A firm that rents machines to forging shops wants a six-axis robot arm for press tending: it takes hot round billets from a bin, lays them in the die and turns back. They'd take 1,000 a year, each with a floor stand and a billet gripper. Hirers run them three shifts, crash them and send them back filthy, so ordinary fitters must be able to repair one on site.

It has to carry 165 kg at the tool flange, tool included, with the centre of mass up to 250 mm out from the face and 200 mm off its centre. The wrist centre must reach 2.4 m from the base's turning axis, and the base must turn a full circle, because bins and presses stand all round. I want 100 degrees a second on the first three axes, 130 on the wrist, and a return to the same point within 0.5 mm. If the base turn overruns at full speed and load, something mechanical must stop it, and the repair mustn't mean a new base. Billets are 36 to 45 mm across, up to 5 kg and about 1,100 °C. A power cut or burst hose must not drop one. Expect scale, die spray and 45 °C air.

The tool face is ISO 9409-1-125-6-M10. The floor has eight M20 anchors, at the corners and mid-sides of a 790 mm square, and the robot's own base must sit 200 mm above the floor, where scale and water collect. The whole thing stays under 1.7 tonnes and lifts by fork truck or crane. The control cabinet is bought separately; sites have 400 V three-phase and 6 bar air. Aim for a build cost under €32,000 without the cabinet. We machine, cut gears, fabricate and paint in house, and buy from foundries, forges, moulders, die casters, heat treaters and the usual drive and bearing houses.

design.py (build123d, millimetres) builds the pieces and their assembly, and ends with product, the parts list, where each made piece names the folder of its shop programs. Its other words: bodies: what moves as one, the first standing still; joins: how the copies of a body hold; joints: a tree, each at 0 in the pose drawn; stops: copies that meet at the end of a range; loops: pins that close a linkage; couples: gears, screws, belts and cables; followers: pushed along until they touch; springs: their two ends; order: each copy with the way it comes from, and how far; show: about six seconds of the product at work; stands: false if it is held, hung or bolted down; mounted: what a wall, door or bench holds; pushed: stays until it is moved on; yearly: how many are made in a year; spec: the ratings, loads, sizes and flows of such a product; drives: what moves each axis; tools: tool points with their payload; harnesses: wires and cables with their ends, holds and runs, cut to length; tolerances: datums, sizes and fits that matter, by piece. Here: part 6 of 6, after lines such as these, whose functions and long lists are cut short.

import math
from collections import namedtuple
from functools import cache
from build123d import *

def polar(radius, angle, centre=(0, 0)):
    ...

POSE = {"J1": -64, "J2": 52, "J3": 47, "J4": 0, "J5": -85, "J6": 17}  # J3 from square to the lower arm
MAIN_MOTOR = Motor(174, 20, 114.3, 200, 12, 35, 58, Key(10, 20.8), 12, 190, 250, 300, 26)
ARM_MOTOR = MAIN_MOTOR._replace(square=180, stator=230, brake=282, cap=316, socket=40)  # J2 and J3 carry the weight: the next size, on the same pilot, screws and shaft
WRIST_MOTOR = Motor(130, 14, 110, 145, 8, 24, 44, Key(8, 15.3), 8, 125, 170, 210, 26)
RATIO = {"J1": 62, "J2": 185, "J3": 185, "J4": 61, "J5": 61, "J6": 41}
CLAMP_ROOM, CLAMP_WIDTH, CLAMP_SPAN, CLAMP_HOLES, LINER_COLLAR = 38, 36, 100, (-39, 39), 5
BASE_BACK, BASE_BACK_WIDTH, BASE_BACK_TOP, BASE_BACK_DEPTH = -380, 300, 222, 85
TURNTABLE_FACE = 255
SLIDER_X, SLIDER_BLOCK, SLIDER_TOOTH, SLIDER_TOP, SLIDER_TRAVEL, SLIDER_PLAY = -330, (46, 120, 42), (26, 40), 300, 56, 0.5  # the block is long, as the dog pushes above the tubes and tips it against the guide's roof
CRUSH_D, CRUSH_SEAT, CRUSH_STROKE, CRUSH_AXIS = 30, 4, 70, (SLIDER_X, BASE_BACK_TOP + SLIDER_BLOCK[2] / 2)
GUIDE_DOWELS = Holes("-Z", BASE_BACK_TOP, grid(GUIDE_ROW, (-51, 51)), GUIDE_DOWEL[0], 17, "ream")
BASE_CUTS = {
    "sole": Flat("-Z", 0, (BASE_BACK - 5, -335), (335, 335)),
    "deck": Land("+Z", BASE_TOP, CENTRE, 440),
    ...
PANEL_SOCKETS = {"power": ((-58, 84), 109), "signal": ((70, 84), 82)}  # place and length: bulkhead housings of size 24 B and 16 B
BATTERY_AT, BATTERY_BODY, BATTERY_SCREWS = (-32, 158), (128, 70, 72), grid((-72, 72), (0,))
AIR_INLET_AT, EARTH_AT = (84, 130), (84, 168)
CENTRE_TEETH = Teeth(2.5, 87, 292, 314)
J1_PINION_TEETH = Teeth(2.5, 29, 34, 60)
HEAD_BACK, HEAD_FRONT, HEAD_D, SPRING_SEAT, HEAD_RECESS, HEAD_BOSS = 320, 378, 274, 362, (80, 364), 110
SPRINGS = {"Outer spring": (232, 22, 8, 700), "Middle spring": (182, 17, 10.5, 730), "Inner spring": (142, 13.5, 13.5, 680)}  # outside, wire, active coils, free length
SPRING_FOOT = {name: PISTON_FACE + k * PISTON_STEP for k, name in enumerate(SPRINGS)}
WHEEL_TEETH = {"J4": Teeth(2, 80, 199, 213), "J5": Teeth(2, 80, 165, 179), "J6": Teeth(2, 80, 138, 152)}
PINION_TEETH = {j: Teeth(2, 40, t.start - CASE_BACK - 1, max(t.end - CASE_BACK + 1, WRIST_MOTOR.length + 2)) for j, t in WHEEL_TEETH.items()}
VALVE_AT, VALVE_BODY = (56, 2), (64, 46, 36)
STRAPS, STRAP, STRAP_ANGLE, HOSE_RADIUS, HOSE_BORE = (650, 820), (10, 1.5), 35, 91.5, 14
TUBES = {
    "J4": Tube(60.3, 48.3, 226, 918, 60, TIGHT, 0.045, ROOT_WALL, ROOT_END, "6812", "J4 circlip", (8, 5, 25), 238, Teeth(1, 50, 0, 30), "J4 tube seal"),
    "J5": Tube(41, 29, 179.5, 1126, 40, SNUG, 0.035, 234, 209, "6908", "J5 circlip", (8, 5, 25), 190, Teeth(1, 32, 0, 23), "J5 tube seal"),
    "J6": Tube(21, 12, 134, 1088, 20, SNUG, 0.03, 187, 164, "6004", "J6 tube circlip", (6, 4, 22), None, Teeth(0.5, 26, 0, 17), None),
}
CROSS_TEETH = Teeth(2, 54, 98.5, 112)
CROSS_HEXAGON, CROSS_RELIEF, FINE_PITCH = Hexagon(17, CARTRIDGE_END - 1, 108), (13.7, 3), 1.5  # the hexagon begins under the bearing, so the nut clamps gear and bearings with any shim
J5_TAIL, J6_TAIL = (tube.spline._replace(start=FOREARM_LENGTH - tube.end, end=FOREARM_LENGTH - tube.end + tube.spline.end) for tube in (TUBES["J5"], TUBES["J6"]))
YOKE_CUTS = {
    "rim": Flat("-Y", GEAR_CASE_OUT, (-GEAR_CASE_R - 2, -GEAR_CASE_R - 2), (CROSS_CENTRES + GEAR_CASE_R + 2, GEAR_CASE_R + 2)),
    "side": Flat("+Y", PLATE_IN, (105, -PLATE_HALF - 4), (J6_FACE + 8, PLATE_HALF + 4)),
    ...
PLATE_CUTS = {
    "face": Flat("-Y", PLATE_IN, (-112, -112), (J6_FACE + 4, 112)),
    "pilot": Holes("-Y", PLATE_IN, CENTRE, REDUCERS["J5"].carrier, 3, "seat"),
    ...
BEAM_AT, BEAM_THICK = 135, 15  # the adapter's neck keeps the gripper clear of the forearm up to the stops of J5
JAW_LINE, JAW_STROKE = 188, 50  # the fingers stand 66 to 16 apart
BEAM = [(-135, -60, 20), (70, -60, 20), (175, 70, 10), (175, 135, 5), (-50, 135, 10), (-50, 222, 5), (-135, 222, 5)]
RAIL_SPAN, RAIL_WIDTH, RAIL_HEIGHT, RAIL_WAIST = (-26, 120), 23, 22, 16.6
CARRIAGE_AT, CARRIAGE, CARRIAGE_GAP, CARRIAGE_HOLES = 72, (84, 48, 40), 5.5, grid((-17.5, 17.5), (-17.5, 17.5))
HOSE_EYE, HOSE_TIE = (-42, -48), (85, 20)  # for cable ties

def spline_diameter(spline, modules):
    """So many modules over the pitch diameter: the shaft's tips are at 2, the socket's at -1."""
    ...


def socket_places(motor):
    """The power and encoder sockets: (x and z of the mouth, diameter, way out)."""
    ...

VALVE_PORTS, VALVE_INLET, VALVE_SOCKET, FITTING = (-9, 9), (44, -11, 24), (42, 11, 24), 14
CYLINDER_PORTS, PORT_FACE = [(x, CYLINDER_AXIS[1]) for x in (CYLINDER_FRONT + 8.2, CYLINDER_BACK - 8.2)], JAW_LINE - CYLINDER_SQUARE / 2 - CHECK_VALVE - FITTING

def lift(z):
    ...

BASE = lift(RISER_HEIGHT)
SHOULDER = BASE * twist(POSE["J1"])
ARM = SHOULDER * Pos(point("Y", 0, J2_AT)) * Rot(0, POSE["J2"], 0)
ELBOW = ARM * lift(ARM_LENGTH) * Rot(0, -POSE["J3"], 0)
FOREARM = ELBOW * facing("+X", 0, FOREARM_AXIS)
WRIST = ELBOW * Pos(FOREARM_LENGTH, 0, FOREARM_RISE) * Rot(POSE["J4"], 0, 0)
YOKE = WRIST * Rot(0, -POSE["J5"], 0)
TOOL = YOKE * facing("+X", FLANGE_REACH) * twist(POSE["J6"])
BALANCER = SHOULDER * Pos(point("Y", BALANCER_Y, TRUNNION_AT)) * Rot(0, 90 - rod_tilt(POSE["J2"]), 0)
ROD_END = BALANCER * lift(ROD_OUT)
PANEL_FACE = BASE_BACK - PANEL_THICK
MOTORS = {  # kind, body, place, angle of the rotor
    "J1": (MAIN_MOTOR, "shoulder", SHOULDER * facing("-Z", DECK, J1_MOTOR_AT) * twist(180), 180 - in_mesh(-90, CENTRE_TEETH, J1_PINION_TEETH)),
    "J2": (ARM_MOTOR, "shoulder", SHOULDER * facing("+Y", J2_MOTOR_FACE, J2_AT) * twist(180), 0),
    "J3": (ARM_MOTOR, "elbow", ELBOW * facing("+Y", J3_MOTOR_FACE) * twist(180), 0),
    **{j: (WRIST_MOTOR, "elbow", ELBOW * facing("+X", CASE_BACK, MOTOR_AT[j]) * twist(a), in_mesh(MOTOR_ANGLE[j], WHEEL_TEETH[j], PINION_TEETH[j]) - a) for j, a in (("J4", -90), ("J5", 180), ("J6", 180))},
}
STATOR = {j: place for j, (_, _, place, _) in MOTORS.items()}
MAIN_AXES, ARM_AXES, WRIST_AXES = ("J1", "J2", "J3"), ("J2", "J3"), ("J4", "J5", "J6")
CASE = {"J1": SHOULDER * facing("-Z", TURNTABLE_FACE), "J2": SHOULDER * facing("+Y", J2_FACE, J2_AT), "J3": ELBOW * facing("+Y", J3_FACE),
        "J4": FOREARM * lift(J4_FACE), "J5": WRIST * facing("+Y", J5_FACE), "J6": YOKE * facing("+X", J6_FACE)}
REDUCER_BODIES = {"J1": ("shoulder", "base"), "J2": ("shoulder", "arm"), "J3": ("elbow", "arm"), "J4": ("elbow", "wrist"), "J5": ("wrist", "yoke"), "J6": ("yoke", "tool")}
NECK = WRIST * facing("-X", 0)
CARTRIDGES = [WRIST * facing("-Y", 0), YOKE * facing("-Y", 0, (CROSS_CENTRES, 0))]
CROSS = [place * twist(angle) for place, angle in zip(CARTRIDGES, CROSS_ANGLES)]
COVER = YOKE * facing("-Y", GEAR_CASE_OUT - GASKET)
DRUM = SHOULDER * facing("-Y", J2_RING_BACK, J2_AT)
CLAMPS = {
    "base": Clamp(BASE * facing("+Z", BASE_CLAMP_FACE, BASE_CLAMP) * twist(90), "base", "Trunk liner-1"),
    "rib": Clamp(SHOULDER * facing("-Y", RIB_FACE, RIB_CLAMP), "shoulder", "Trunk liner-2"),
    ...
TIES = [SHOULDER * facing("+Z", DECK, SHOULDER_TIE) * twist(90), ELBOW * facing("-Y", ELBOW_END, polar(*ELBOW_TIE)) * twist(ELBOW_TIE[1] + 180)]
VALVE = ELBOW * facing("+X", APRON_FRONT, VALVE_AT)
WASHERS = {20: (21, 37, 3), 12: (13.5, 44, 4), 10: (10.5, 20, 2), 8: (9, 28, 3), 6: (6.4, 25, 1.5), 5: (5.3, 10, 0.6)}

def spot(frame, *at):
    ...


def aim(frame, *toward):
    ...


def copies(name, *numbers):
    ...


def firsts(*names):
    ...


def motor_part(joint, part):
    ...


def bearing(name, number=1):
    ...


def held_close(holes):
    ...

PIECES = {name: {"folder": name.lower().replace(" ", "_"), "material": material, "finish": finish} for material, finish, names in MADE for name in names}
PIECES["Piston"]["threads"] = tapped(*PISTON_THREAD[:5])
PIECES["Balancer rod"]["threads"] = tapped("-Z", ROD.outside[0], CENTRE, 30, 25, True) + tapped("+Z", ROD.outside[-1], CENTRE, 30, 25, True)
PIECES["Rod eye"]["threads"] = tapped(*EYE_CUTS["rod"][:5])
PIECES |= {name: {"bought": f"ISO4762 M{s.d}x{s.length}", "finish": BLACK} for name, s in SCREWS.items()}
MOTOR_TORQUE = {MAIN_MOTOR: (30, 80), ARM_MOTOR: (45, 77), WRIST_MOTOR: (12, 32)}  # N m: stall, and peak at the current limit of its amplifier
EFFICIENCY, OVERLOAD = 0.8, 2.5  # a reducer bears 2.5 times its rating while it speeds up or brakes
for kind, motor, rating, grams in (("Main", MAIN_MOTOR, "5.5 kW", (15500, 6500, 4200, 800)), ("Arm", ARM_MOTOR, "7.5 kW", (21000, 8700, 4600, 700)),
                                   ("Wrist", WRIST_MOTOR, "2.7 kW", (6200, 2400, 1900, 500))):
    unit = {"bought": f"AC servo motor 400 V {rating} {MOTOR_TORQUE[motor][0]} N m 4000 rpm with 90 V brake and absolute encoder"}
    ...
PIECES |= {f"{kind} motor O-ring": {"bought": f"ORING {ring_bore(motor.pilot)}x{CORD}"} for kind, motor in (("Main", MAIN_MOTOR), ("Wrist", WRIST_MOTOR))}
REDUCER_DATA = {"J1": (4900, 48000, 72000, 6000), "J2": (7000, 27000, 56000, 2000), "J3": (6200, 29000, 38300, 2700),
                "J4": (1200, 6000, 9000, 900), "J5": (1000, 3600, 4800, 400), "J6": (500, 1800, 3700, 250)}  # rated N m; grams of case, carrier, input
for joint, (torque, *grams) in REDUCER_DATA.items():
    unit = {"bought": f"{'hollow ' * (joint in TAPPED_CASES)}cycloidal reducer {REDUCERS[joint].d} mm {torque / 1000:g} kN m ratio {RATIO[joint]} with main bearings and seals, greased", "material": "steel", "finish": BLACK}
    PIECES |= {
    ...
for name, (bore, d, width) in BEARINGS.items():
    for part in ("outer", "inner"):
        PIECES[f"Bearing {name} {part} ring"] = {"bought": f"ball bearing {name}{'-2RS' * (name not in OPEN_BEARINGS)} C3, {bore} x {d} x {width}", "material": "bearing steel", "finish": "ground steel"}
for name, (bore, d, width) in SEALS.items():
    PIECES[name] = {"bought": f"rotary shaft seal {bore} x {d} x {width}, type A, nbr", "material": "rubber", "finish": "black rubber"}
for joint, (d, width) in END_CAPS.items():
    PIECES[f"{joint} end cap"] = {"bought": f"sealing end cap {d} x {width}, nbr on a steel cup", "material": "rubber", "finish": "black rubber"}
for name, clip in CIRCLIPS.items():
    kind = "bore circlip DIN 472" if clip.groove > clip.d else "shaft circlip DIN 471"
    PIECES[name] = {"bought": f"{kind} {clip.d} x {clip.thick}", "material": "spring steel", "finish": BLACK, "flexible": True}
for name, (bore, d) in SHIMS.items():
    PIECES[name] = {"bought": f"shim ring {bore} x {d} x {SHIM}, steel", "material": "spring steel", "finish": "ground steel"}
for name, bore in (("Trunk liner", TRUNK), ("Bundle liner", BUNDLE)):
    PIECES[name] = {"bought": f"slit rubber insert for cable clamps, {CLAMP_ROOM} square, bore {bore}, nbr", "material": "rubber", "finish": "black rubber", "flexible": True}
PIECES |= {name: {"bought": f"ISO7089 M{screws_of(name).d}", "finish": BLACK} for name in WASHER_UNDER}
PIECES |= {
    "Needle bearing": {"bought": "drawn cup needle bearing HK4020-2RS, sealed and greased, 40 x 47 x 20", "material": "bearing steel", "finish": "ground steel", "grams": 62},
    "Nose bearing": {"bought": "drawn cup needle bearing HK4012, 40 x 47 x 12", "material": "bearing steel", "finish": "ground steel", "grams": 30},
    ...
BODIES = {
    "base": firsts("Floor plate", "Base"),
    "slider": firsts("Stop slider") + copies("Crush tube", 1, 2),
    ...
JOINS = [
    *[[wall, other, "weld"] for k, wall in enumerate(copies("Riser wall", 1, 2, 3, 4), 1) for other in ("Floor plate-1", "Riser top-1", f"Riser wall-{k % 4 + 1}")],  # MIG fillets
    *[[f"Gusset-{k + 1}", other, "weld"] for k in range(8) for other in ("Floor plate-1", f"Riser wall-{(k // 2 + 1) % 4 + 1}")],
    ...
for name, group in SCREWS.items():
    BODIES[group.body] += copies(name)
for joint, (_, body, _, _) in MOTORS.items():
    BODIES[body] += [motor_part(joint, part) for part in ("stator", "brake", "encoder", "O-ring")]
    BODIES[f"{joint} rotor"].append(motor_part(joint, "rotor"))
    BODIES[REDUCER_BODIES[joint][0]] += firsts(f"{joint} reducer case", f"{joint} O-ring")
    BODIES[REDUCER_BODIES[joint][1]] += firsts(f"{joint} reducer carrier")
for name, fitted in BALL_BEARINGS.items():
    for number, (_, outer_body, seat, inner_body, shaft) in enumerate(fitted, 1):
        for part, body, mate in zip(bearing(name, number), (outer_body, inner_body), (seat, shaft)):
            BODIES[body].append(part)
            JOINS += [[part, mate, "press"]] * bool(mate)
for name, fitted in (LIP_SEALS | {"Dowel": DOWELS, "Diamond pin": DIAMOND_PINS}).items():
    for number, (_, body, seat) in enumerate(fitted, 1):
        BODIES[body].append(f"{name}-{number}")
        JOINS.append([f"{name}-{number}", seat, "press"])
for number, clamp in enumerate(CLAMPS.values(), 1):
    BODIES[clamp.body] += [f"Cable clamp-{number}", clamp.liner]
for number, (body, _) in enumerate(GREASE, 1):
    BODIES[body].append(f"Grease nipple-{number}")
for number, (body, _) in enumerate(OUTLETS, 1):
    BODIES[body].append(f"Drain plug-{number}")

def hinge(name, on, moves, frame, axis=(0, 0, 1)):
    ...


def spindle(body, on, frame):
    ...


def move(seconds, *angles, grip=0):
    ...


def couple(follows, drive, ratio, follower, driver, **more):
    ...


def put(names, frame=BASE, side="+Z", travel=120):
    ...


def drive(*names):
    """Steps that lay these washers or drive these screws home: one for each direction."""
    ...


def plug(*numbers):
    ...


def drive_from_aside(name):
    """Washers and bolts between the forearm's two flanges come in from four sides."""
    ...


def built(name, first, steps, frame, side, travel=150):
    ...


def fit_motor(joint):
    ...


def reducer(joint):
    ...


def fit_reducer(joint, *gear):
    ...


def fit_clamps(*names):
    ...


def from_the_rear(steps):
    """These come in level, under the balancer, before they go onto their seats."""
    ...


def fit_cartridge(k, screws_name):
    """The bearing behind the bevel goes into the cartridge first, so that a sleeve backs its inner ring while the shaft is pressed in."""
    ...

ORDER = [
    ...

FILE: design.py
    *built("wrist", "Wrist body-1", [
        # Bearings, the quill and the J5 pinion are warmed to 80 C for their fits, so that no force goes through the balls.
        *built("quill", "J5 bevel pinion-1", [
            *[put(name, NECK, travel=150) for name in ("J5 shim-1", bearing("6908", 2), "Quill-1", bearing("6908", 3), "J5 shim-2", "J5 circlip-2", "Quill seal-1")],
            put("Pinion seal-1", NECK, "-Z", 200),
            *built("J6 bevel", "J6 bevel pinion-1", [put(name, NECK, travel=200) for name in ("J6 shim-1", bearing("6003"))], NECK, "-Z", 200),
            *[put(name, NECK) for name in (bearing("6802"), "J6 tail shim-1", "J6 circlip-1")], put("Quill O-ring-1", NECK, "-Z", 220)], NECK, "+Z", 300),
        *drive("Quill screw"), put("Carrier O-ring-1", NECK), put(reducer("J4"), NECK), *drive("J4 carrier bolt"), put("J4 O-ring-1", NECK),
        *fit_reducer("J5", "J5 bevel wheel"), *plug(7, 9), put("Yoke-1", YOKE, "-Y", 220), put("Yoke seal-1", YOKE, "-Y"), put(bearing("6816"), YOKE, "-Y"),
        put(copies("Dowel", 4, 5), YOKE, "+Y"), put("Yoke plate-1", YOKE, "+Y"), *drive("J5 carrier bolt", "Yoke bolt"),
        *fit_cartridge(1, "Wrist cartridge screw"), *fit_cartridge(2, "Yoke cartridge screw"),
        put("Cover gasket-1", COVER), put("Wrist cover-1", COVER), put("Grease nipple-5", COVER), *drive("Cover screw"), *plug(5, 6, 8),
        *fit_reducer("J6", "J6 bevel wheel"), put("Tool flange-1", TOOL), *drive("J6 carrier bolt"), put("Diamond pin-3", TOOL)], FOREARM, "+Z", 300),
    *drive_from_aside("J4 case washer"), *drive_from_aside("J4 case bolt"),
    # The wrist's motors come after the wrist: until then each wheel is turned by hand, through its motor's opening, to enter its spline.
    *fit_motor("J4"), *fit_motor("J5"), *fit_motor("J6"), *drive("Wrist motor screw"), put("Tie bracket-2", ELBOW, "-X"), *drive("Elbow tie screw"),
    put("Gripper adapter-1", TOOL), *drive("Tool bolt"),
    *built("gripper", "Gripper beam-1", [
        put("Jaw block-1", TOOL), put("Cylinder plate-1", TOOL, "-Z"), *drive("Plate bolt"), put("Finger-1", TOOL), *drive("Fixed finger screw"),
        *built("slide", firsts("Rail", "Carriage"), [
            put("Jaw slide-1", TOOL), *drive("Carriage screw"), put(firsts("Cylinder body", "Cylinder rod"), TOOL, "+X"), *drive("Slide screw"),
            put("Cylinder post-1", TOOL, "+X"), *drive("Cylinder screw"), put("Finger-2", TOOL, "-X"), *drive("Moving finger screw")], TOOL, "+Z"),
        *drive("Rail screw", "Post screw"), put("Heat shield-1", TOOL), *drive("Shield screw")], TOOL, "+Z"),
    *drive("Beam bolt"),
    # The harness is fed up the pipe plug by plug, with all clamps off. Its first clamp is closed on the tray outside the base, and slides in with the panel.
    *built("panel", "Connector panel-1", [
        put("Clamp tray-1", BASE, "+X"), put(firsts("Power socket", "Signal socket", "Battery box", "Air inlet"), BASE, "-X"), *drive("Socket screw", "Earth stud"),
        put(firsts("Air inlet nut", "Earth washer"), BASE, "+X"), put("Earth nut-1", BASE, "+X"), *fit_clamps("base"), *drive("Base clamp screw")], BASE, "-X", 220),
    *drive("Panel screw"), *[{"put": [name], "in_place": "opened"} for name in firsts("Pipe boot", "Boot clip")],
    *from_the_rear(fit_clamps("rib", "shelf") + drive("Shoulder clamp screw")), *fit_clamps(*list(CLAMPS)[3:]), put("Cable cover-1", ARM, "+Y"),
    {"put": copies("Hose strap", 1, 2), "in_place": "opened"},
    *drive("Cheek clamp screw", "Arm clamp screw", "Elbow clamp screw", "Case clamp screw"),
    *built("drum guard", "Drum shell-1", [put("Drum rim-1", DRUM, "-Z"), put("Drum end-1", DRUM), put("Drum back-1", DRUM, "-X")], DRUM, "+Z", 350), *drive("Drum screw"),
    *built("box guard", "Box guard-1", [put("Box back-1", SHOULDER, "-X")], SHOULDER, "-Y", 300), *drive("Box guard screw"),
    *built("hood", "Hood-1", [put("Hood back-1", ELBOW, "-X"), *[put(name, ELBOW, "+X") for name in firsts("Hood front", "Hood tab")]], ELBOW * Rot(7.5, 0, 0), "+Z", 560), *drive("Hood screw"),
]


# ---------------------------------------------------------------- wiring where it is covered
# Amplifiers, brake outputs and the stop circuit stand in the controller's cabinet, whose two cables plug into the base.
# Rail                source                        load                                        by way of
# 400 V, three phases one amplifier an axis         J1: 18 A, 33 peak; J4-J6: 7 A, 19 peak      Power socket (40 A and 16 A pins), motor leads, M23 (28 A)
#                                                   J2, J3: 27 A, limited to 47 and 33 peak     Power socket (40 A pins), motor leads, M40 (70 A)
# 90 V                brake outputs, cut by a stop  six spring-applied brakes, 0.4 A each       Power socket, motor leads, M23 and M40
# 5 V                 servo board                   six absolute encoders, 0.2 A each           Signal socket, screened pairs, M12
# 6 V                 Battery box                   the encoders' turn counters, under 1 mA     two splices, encoder cables, M12
# 24 V                robot output, fused at 1 A    gripper valve, 0.1 A                        Signal socket, valve cable, M8
# protective earth    cabinet's earth bar           the base and each motor's frame             Power socket, Earth stud, M23 and M40
# air, 6 bar          Air inlet                     gripper valve and cylinder                  three 6 mm hoses; PTFE in a fire sleeve at the gripper
# The motors give 1.65 N m/A, and so have 340 V of back EMF at the 3400 rpm of full speed.
# At rest the valve feeds port B, behind the piston: the fingers stay shut when the power fails, and the check valves keep them so when a hose bursts.
def end(on, by, frame, at, out, **more):
    return {"on": on, "by": by, "at": spot(frame, *at), "out": aim(frame, *out), **{word: aim(frame, *v) if word in ("exit", "row") else v for word, v in more.items()}}


def panel_end(socket, at, pins, amps, mm2):
    return end("Connector panel-1", f"heavy-duty {pins}", BASE, (PANEL_FACE + 8, *at), (1, 0, 0), row=(0, 1, 0), drawn=socket, amps=amps, mm2=mm2)


def motor_ends(joint, leaving):
    """A socket that stands out from the motor's side takes an angled plug, whose cable leaves the way given."""
    plugs = zip(("power", "encoder"), ("brake", "encoder"), (MOTOR_LEADS[MOTORS[joint][0]].plug, "M12 8"), socket_places(MOTORS[joint][0]))
    return {f"{joint} {name}": end(motor_part(joint, part), plug, STATOR[joint], (x, 0, z), out, **({"exit": leaving} if out[0] else {}), keyed="by its length and the axis number on its sleeve")
            for name, part, plug, (x, z, _, out) in plugs}


def tie(number, bundle, height, along):
    return {"tie": f"Tie bracket-{number}", "at": spot(TIES[number - 1], -bundle / 2, 0, height), "along": aim(TIES[number - 1], *along)}


def by_way_of(frame, *points):
    return [spot(frame, *p) for p in points]


def sleeved(*via):
    return {"via": list(via), "cover": "grey sleeve"}


TORQUE_CONSTANT = 1.65
# Pins: U, V, W, earth, brake + and -. The third place of the M23 insert 5 + PE is its leading earth contact; the contacts of the M40 insert 2 + 3 + PE are counted in this order.
Leads = namedtuple("Leads", "size plug pins")
M23_PINS, M40_PINS = (1, 2, 6, 3, 4, 5), (1, 2, 3, 4, 5, 6)
MOTOR_LEADS = {MAIN_MOTOR: Leads("4 mm2 PTFE", "M23 6", M23_PINS), ARM_MOTOR: Leads("10 mm2 PTFE", "M40 6", M40_PINS), WRIST_MOTOR: Leads("1.5 mm2", "M23 6", M23_PINS)}


def motor_leads(k, joint):
    """Single fine-stranded cores, which bear the twist of J1. Pins 1 to 12 of the base's socket are those for 40 A."""
    (size, _, motor_pins), amps = MOTOR_LEADS[MOTORS[joint][0]], round(MOTOR_TORQUE[MOTORS[joint][0]][0] / TORQUE_CONSTANT, 1)
    cores = [(f"{joint} U", size, "brown", amps), (f"{joint} V", size, "black", amps), (f"{joint} W", size, "grey", amps), ("PE", size, "green-yellow", 0),
             (f"{joint} brake +", "0.5 mm2", "red", 0.4), (f"{joint} brake -", "0.5 mm2", "blue", 0.4)]
    pins = [*range(4 * k + 1, 4 * k + 5), 25 + 2 * k, 26 + 2 * k]
    return [[net, f"power.{source}", f"{joint} power.{n}", f"{wire} flex 600 V {colour}", load] for source, n, (net, wire, colour, load) in zip(pins, motor_pins, cores)]


def encoder_cores(joint):
    """Three pairs, and the drain wire of the screen."""
    return [(f"{joint} +5V", "red", 0.2), (f"{joint} 0V", "blue", 0.2), (f"{joint} data +", "green", 0.02), (f"{joint} data -", "yellow", 0.02),
            ("+6V", "pink", 0.001), ("battery 0V", "grey", 0.001), (f"{joint} screen", "black", 0)]


def encoder_cable(k, joint):
    return {"kind": "7x0.14 screened twisted-pair robot cable", "d": 5.2, "from": "fan-out", "to": f"{joint} encoder",
            "cores": [[net, str(7 * k + n), str(n), colour + " 0.25 mm2" * (n < 3), load] for n, (net, colour, load) in enumerate(encoder_cores(joint), 1)]}


def encoder_tails(k, joint):
    """Where the jacket ends, four cores and the screen go on to the socket, and two to the battery's splices."""
    sources = [*[f"signal.{4 * k + n}" for n in (1, 2, 3, 4)], "plus splice.1", "minus splice.1", f"signal.{25 + k}"]
    return [[net, source, f"fan-out.{7 * k + n}", f"0.25 mm2 flex {colour}", load] for n, (source, (net, colour, load)) in enumerate(zip(sources, encoder_cores(joint)), 1)]


HARNESSES = [
    {
        "name": "Arm",
        "after": "Beam bolt-1",  # its ends at the panel are made up as the panel goes on
        "ends": {
            "power": panel_end("Power socket-1", PANEL_SOCKETS["power"][0], 40, 40, 10),
            "signal": panel_end("Signal socket-1", PANEL_SOCKETS["signal"][0], 40, 10, 2.5),
            "fan-out": {"by": "strip", "at": spot(BASE, -300, 50, 90), "along": aim(BASE, 0.8, -0.6, 0)},
            **{f"{pole} splice": {"by": "splice", "at": spot(BASE, -335, y, 160), "along": aim(BASE, 0, 1, 0)} for pole, y in (("plus", 0), ("minus", 35))},
            "battery": end("Battery box-1", "lead", BASE, (PANEL_FACE + 8, *BATTERY_AT), (1, 0, 0), row=(0, 1, 0)),
            "earth": end("Earth stud-1", "ring M5", BASE, (BASE_BACK + WASHERS[5][2], *EARTH_AT), (0, -1, 0), row=(1, 0, 0)),
            "air": end("Air inlet-1", "fitting", BASE, (PANEL_FACE + 20, *AIR_INLET_AT), (1, 0, 0)),
            **motor_ends("J1", (0, 0, 1)), **motor_ends("J2", (0, -1, 0)), **motor_ends("J3", (0, 1, 0)),
            **motor_ends("J4", (0, 1, 1)), **motor_ends("J5", (0, 1, -1)), **motor_ends("J6", (0, -1, -1)),
            "valve coil": end("Valve-1", "M8 3", VALVE, VALVE_SOCKET, (1, 0, 0)),
            "valve air": end("Valve-1", "fitting", VALVE, VALVE_INLET, (1, 0, 0)),
        },
        "holds": {
            "shoulder tie": tie(1, 14, 70, (0, 1, 0)), "elbow tie": tie(2, 20, 65, (0, 0, 1)),
            **{f"{name} clamp": {"by": clamp.liner, "at": spot(clamp.place, 0, 0, CLAMP_ROOM / 2), "along": aim(clamp.place, 0, 1, 0), "after": f"Cable clamp-{k}"}
               for k, (name, clamp) in enumerate(CLAMPS.items(), 1)},
        },
        "runs": [
            {"via": ["power", 225, "base clamp"], "cover": "ties"}, ["signal", 110, "fan-out", 120, "base clamp"], ["earth", 185, "power"], ["air", 225, "base clamp"],
            ["battery", 70, "plus splice", 40, "minus splice", 110, "fan-out"],
            # Across J1 the cores lie untied in a wide sleeve of coated glass cloth, up the axis and over an arch. They are clamped with J1 at zero.
            sleeved("base clamp", 1000, *by_way_of(BASE, (-90, 0, 75), (0, 0, 170), (0, 0, 400)), *by_way_of(SHOULDER, (0, 0, 620), (-75, -17, 715)), "rib clamp"),
            sleeved("rib clamp", 260, *by_way_of(SHOULDER, (-150, -85, 460)), "J1 power"),
            ["rib clamp", 310, *by_way_of(SHOULDER, (-165, -95, 470)), "J1 encoder"],
            sleeved("rib clamp", 335, *by_way_of(SHOULDER, (-100, -41, 435)), "shoulder tie"),
            sleeved("shoulder tie", 385, *by_way_of(SHOULDER, (112, -95, 470), (118, -110, 600), (175, -130, 660)), "J2 power"),
            ["shoulder tie", 510, *by_way_of(SHOULDER, (112, -115, 465), (116, -195, 590), (165, -250, 610), (190, -330, 600)), "J2 encoder"],
            sleeved("rib clamp", 375, *by_way_of(SHOULDER, (-95, -35, 460), (-45, 45, 440)), "shelf clamp"),
            sleeved("shelf clamp", 310, *by_way_of(SHOULDER, (65, 295, 445)), "cheek clamp"),
            sleeved("cheek clamp", 630, *by_way_of(SHOULDER, (345, 345, 500), (420, 353, 660)), "lower clamp"),
            sleeved("lower clamp", 482, "upper clamp"),
            sleeved("upper clamp", 880, *by_way_of(ARM, (50, 385, 1050)), *by_way_of(ELBOW, (215, 385, 200)), "bracket clamp"),
            sleeved("bracket clamp", 190, *by_way_of(ELBOW, (245, 182, 246)), "case clamp"),
            ["bracket clamp", 325, *by_way_of(ELBOW, (290, 175, 170), (275, 170, 70)), "valve coil"],
            ["bracket clamp", 370, *by_way_of(ELBOW, (300, 175, 170), (280, 170, 55)), "valve air"],
            sleeved("case clamp", 210, "J4 power"), ["case clamp", 255, "J4 encoder"],
            sleeved("case clamp", 390, *by_way_of(ELBOW, (20, 142, 230), (-85, 110, 195)), "elbow tie"),
            sleeved("elbow tie", 255, *by_way_of(ELBOW, (-130, -85, 130), (-130, -50, 50)), "J3 power"), ["elbow tie", 335, "J3 encoder"], sleeved("elbow tie", 250, "J5 power"), ["elbow tie", 220, "J5 encoder"],
            sleeved("elbow tie", 240, "J6 power"), ["elbow tie", 200, "J6 encoder"],
        ],
        "wires": [
            *[wire for k, joint in enumerate(POSE) for wire in motor_leads(k, joint)],
            ["PE", "power.40", "earth.1", "10 mm2 flex 600 V green-yellow", 0],
            ["+6V", "battery.1", "plus splice.1", "AWG22 red", 0.01], ["battery 0V", "battery.2", "minus splice.1", "AWG22 black", 0.01],
            *[wire for k, joint in enumerate(POSE) for wire in encoder_tails(k, joint)],
        ],
        "cables": [
            *[encoder_cable(k, joint) for k, joint in enumerate(POSE)],
            {"kind": "2x0.25 robot cable", "d": 4.2, "from": "signal", "to": "valve coil", "cores": [["valve +24V", "37", "1", "brown", 0.1], ["valve 0V", "38", "3", "blue", 0.1]]},
            {"kind": "black PU hose 6x4", "d": 6, "from": "air", "to": "valve air"},
        ],
    },

    {
        "name": "Gripper hoses",
        "after": "Beam bolt-1",
        "ends": {
            **{f"valve {port}": end("Valve-1", "fitting", VALVE, (0, y, VALVE_BODY[2] + FITTING), (0, 0, 1)) for port, y in zip("AB", VALVE_PORTS)},
            **{f"cylinder {port}": end("Cylinder body-1", "fitting", TOOL, (x, PORT_FACE, z), (0, -1, 0)) for port, (x, z) in zip("AB", CYLINDER_PORTS)},
        },
        "holds": {
            **{f"strap {k}": {"by": f"Hose strap-{k}", "at": spot(FOREARM, *polar(HOSE_RADIUS, STRAP_ANGLE), z), "along": aim(FOREARM)} for k, z in enumerate(STRAPS, 1)},
            "beam": {"tie": "Gripper beam-1", "at": spot(TOOL, HOSE_EYE[0], BEAM[0][1] - HOSE_BORE / 2, BEAM_AT + BEAM_THICK / 2), "along": aim(TOOL, 1, 0, 0)},
            "under beam": {"tie": "Gripper beam-1", "at": spot(TOOL, *HOSE_TIE, BEAM_AT + BEAM_THICK + HOSE_BORE / 2), "along": aim(TOOL, 0, 1, 0)},
        },
        "runs": [
            *[[f"valve {port}", 525, *by_way_of(ELBOW, (390, 100, 90), (470, 105, 240)), "strap 1"] for port in "AB"],
            ["strap 1", 171, "strap 2"],
            {"via": ["strap 2", 1700, *by_way_of(ELBOW, (950, 170, 260), (1020, 150, -100), (1120, 0, -200)), "beam"], "cover": "sleeve"},  # glass-fibre fire sleeve; the ties on the beam are of stainless steel
            {"via": ["beam", 190, *by_way_of(TOOL, (20, -70, BEAM_AT + 23), (72, -40, BEAM_AT + 31)), "under beam"], "cover": "sleeve"},
            *[["under beam", 145, f"cylinder {port}"] for port in "AB"],
        ],
        "cables": [{"kind": "black PTFE hose 6x4", "d": 6, "from": f"valve {port}", "to": f"cylinder {port}"} for port in "AB"],
    },
]

FIRST_STAGE = {"J1": CENTRE_TEETH.count / J1_PINION_TEETH.count, "J2": 1, "J3": 1, **{j: WHEEL_TEETH[j].count / PINION_TEETH[j].count for j in WRIST_AXES}}
SPEED = {"J1": 110, "J2": 110, "J3": 110, "J4": 150, "J5": 150, "J6": 220}
PEAK_LIMIT = {"J1": 8000, "J3": 8000}  # N m at the joint, set in the controller for starting and braking: more would tire the castings


def torques(joint):
    """What the motor gives through its gears, but no more than the reducer bears and the controller allows."""
    stall, peak = (torque * FIRST_STAGE[joint] * RATIO[joint] * EFFICIENCY for torque in MOTOR_TORQUE[MOTORS[joint][0]])
    return {"rated": round(min(stall, REDUCER_DATA[joint][0])), "peak": round(min(peak, OVERLOAD * REDUCER_DATA[joint][0], PEAK_LIMIT.get(joint, math.inf)))}


product = {
    "name": "Six-axis press tending robot, 165 kg",
    "yearly": 1000,
    "pieces": PIECES,
    "bodies": BODIES,
    "joins": JOINS,
    "joints": [
        hinge("J1", "base", "shoulder", SHOULDER * lift(TURNTABLE_FACE)),
        hinge("J2", "shoulder", "arm", CASE["J2"]),
        hinge("J3", "arm", "elbow", CASE["J3"], (0, 0, -1)),
        hinge("J4", "elbow", "wrist", CASE["J4"]),
        hinge("J5", "wrist", "yoke", WRIST, (0, -1, 0)),
        hinge("J6", "yoke", "tool", TOOL),
        {"name": "grip", "type": "slide", "on": "tool", "moves": "jaw", "at": spot(TOOL, CARRIAGE_AT, JAW_LINE, BEAM_AT + RAIL_HEIGHT), "axis": aim(TOOL, -1, 0, 0), "range": [0, JAW_STROKE]},
        {"name": "J1 stop", "type": "slide", "on": "base", "moves": "slider", "at": spot(BASE, SLIDER_X, 0, CRUSH_AXIS[1]), "axis": [0, 1, 0], "range": [-SLIDER_TRAVEL, SLIDER_TRAVEL]},
        hinge("balancer", "shoulder", "balancer", BALANCER, (0, -1, 0)),
        {"name": "rod", "type": "slide", "on": "balancer", "moves": "rod", "at": spot(BALANCER, 0, 0, HEAD_BACK), "axis": aim(BALANCER)},
        *[spindle(f"{j} rotor", body, place) for j, (_, body, place, _) in MOTORS.items()],
        *[spindle(f"{j} input", REDUCER_BODIES[j][0], CASE[j]) for j in ("J1", "J5", "J6")],
        *[spindle(f"{j} shaft", "elbow", FOREARM * lift(TUBES[j].seat_end)) for j in WRIST_AXES],
        *[spindle(f"{j} bevel", "wrist", CASE["J4"]) for j in WRIST_AXES[1:]],
        spindle("cross shaft 1", "wrist", CARTRIDGES[0]),
        spindle("cross gear", "yoke", CARTRIDGES[0]),
        spindle("cross shaft 2", "yoke", CARTRIDGES[1]),
    ],
    "stops": [{"joint": "J1 stop", "at": at, "between": [f"Crush tube-{k}", "Stop guide-1"]} for k, at in enumerate((-SLIDER_TRAVEL, SLIDER_TRAVEL), 1)],
    "followers": [{"joint": "J1 stop", "between": firsts("Stop slider", "Dog cap"), "pushed": True}],
    "loops": [
        {"between": ["rod", "arm"], "at": spot(ROD_END, 0, 0, 0), "axis": aim(ARM, 0, 1, 0)},
        *[{"between": [f"{j} shaft", f"{j} bevel"], "at": spot(NECK, 0, spline_diameter(tail, 0) / 2, (tail.start + tail.end) / 2), "axis": aim(NECK)} for j, tail in (("J5", J5_TAIL), ("J6", J6_TAIL))],
        {"between": ["cross shaft 1", "cross gear"], "at": spot(CROSS[0], 0, CROSS_HEXAGON.af / 2, CROSS_TEETH.start), "axis": aim(CROSS[0])},
    ],
    "couples": [
        # Where the case turns and the carrier stands (J1, J3), the ratio is counted from the case, as the motor is.
        *[couple(f"{j} {part}", j, RATIO[j], f"{j} reducer input-1", f"{j} reducer carrier-1", unit=True) for j, part in zip(RATIO, ("input", "rotor", "rotor", "shaft", "input", "input"))],
        couple("J1 rotor", "J1 input", -FIRST_STAGE["J1"], "J1 pinion-1", "Centre gear-1"),
        couple("J5 bevel", "J5 input", 1, "J5 bevel pinion-1", "J5 bevel wheel-1"),
        couple("cross shaft 2", "J6 input", -1, "Cross shaft-2", "J6 bevel wheel-1"),
        couple("cross gear", "cross shaft 2", -1, "Cross gear-1", "Cross gear-2"),
        couple("J6 bevel", "cross shaft 1", 1, "J6 bevel pinion-1", "Cross shaft-1"),
        *[couple(f"{j} rotor", f"{j} shaft", -FIRST_STAGE[j], f"{j} pinion-1", f"{j} wheel-1") for j in WRIST_AXES],
    ],
    "springs": [{"copy": f"{name}-1", "from": ["rod", spot(ROD_END, 0, 0, SPRING_FOOT[name])], "to": ["balancer", spot(BALANCER, 0, 0, SPRING_SEAT)]} for name in SPRINGS],
    "drives": [
        # The balancer takes most of the moment that J2 gains as the lower arm leans; the drives of J2 and J3 hold the rest.
        # The J6 motor turns with J4 as well as with J5
        *[{"joint": j, "by": [motor_part(j, "stator"), motor_part(j, "rotor")], **torques(j), "speed": SPEED[j], "brake": True,
           **({"with": "J4"} if j == "J5" else {"with": "J5"} if j == "J6" else {})} for j in RATIO],
        {"joint": "grip", "by": firsts("Cylinder body", "Cylinder rod"), "rated": 480, "peak": 480, "speed": 200},  # closing, at 6 bar
    ],
    "tools": [{"on": "Tool flange-1", "at": spot(TOOL, 0, 0, 0), "payload_kg": 165}],
    "order": ORDER,
    "tolerances": {"Base": held_close(BASE_CUTS["guide dowels"]), "Stop guide": held_close(GUIDE_DOWELS), "Yoke": held_close(YOKE_CUTS["dowels"]), "Yoke plate": held_close(PLATE_CUTS["dowels"])},
    "harnesses": HARNESSES,
    "show": [
        move(0.6, -64, 58, 45, 0, -77, 17),
        move(0.3, -64, 58, 45, 0, -77, 17, grip=38),
        move(1.1, -64, 10, -10, 0, -25, 17, grip=38),
        move(1.2, 0, 10, -10, 90, 45, -90, grip=38),
        move(0.8, 0, 45, 33, 90, 0, -90, grip=38),
        move(0.3, 0, 45, 33, 90, 0, -90),
        move(0.8, 0, 10, -10, 90, 0, -90),
        move(1.4, *POSE.values()),
    ],
    "spec": {
        "grams": 1170000 + 190000 + 25000,
        "volts": 400,
        "mates": [["Tool flange-1", "PCD 125"]],
        "loads": [{"on": "Tool flange-1", "newtons": 1620, "way": [0, 0, -1]}],
    },
    "stands": False,
    "mounted": ["Floor plate-1"],  # by eight M20 anchors, which belong to the foundation
}
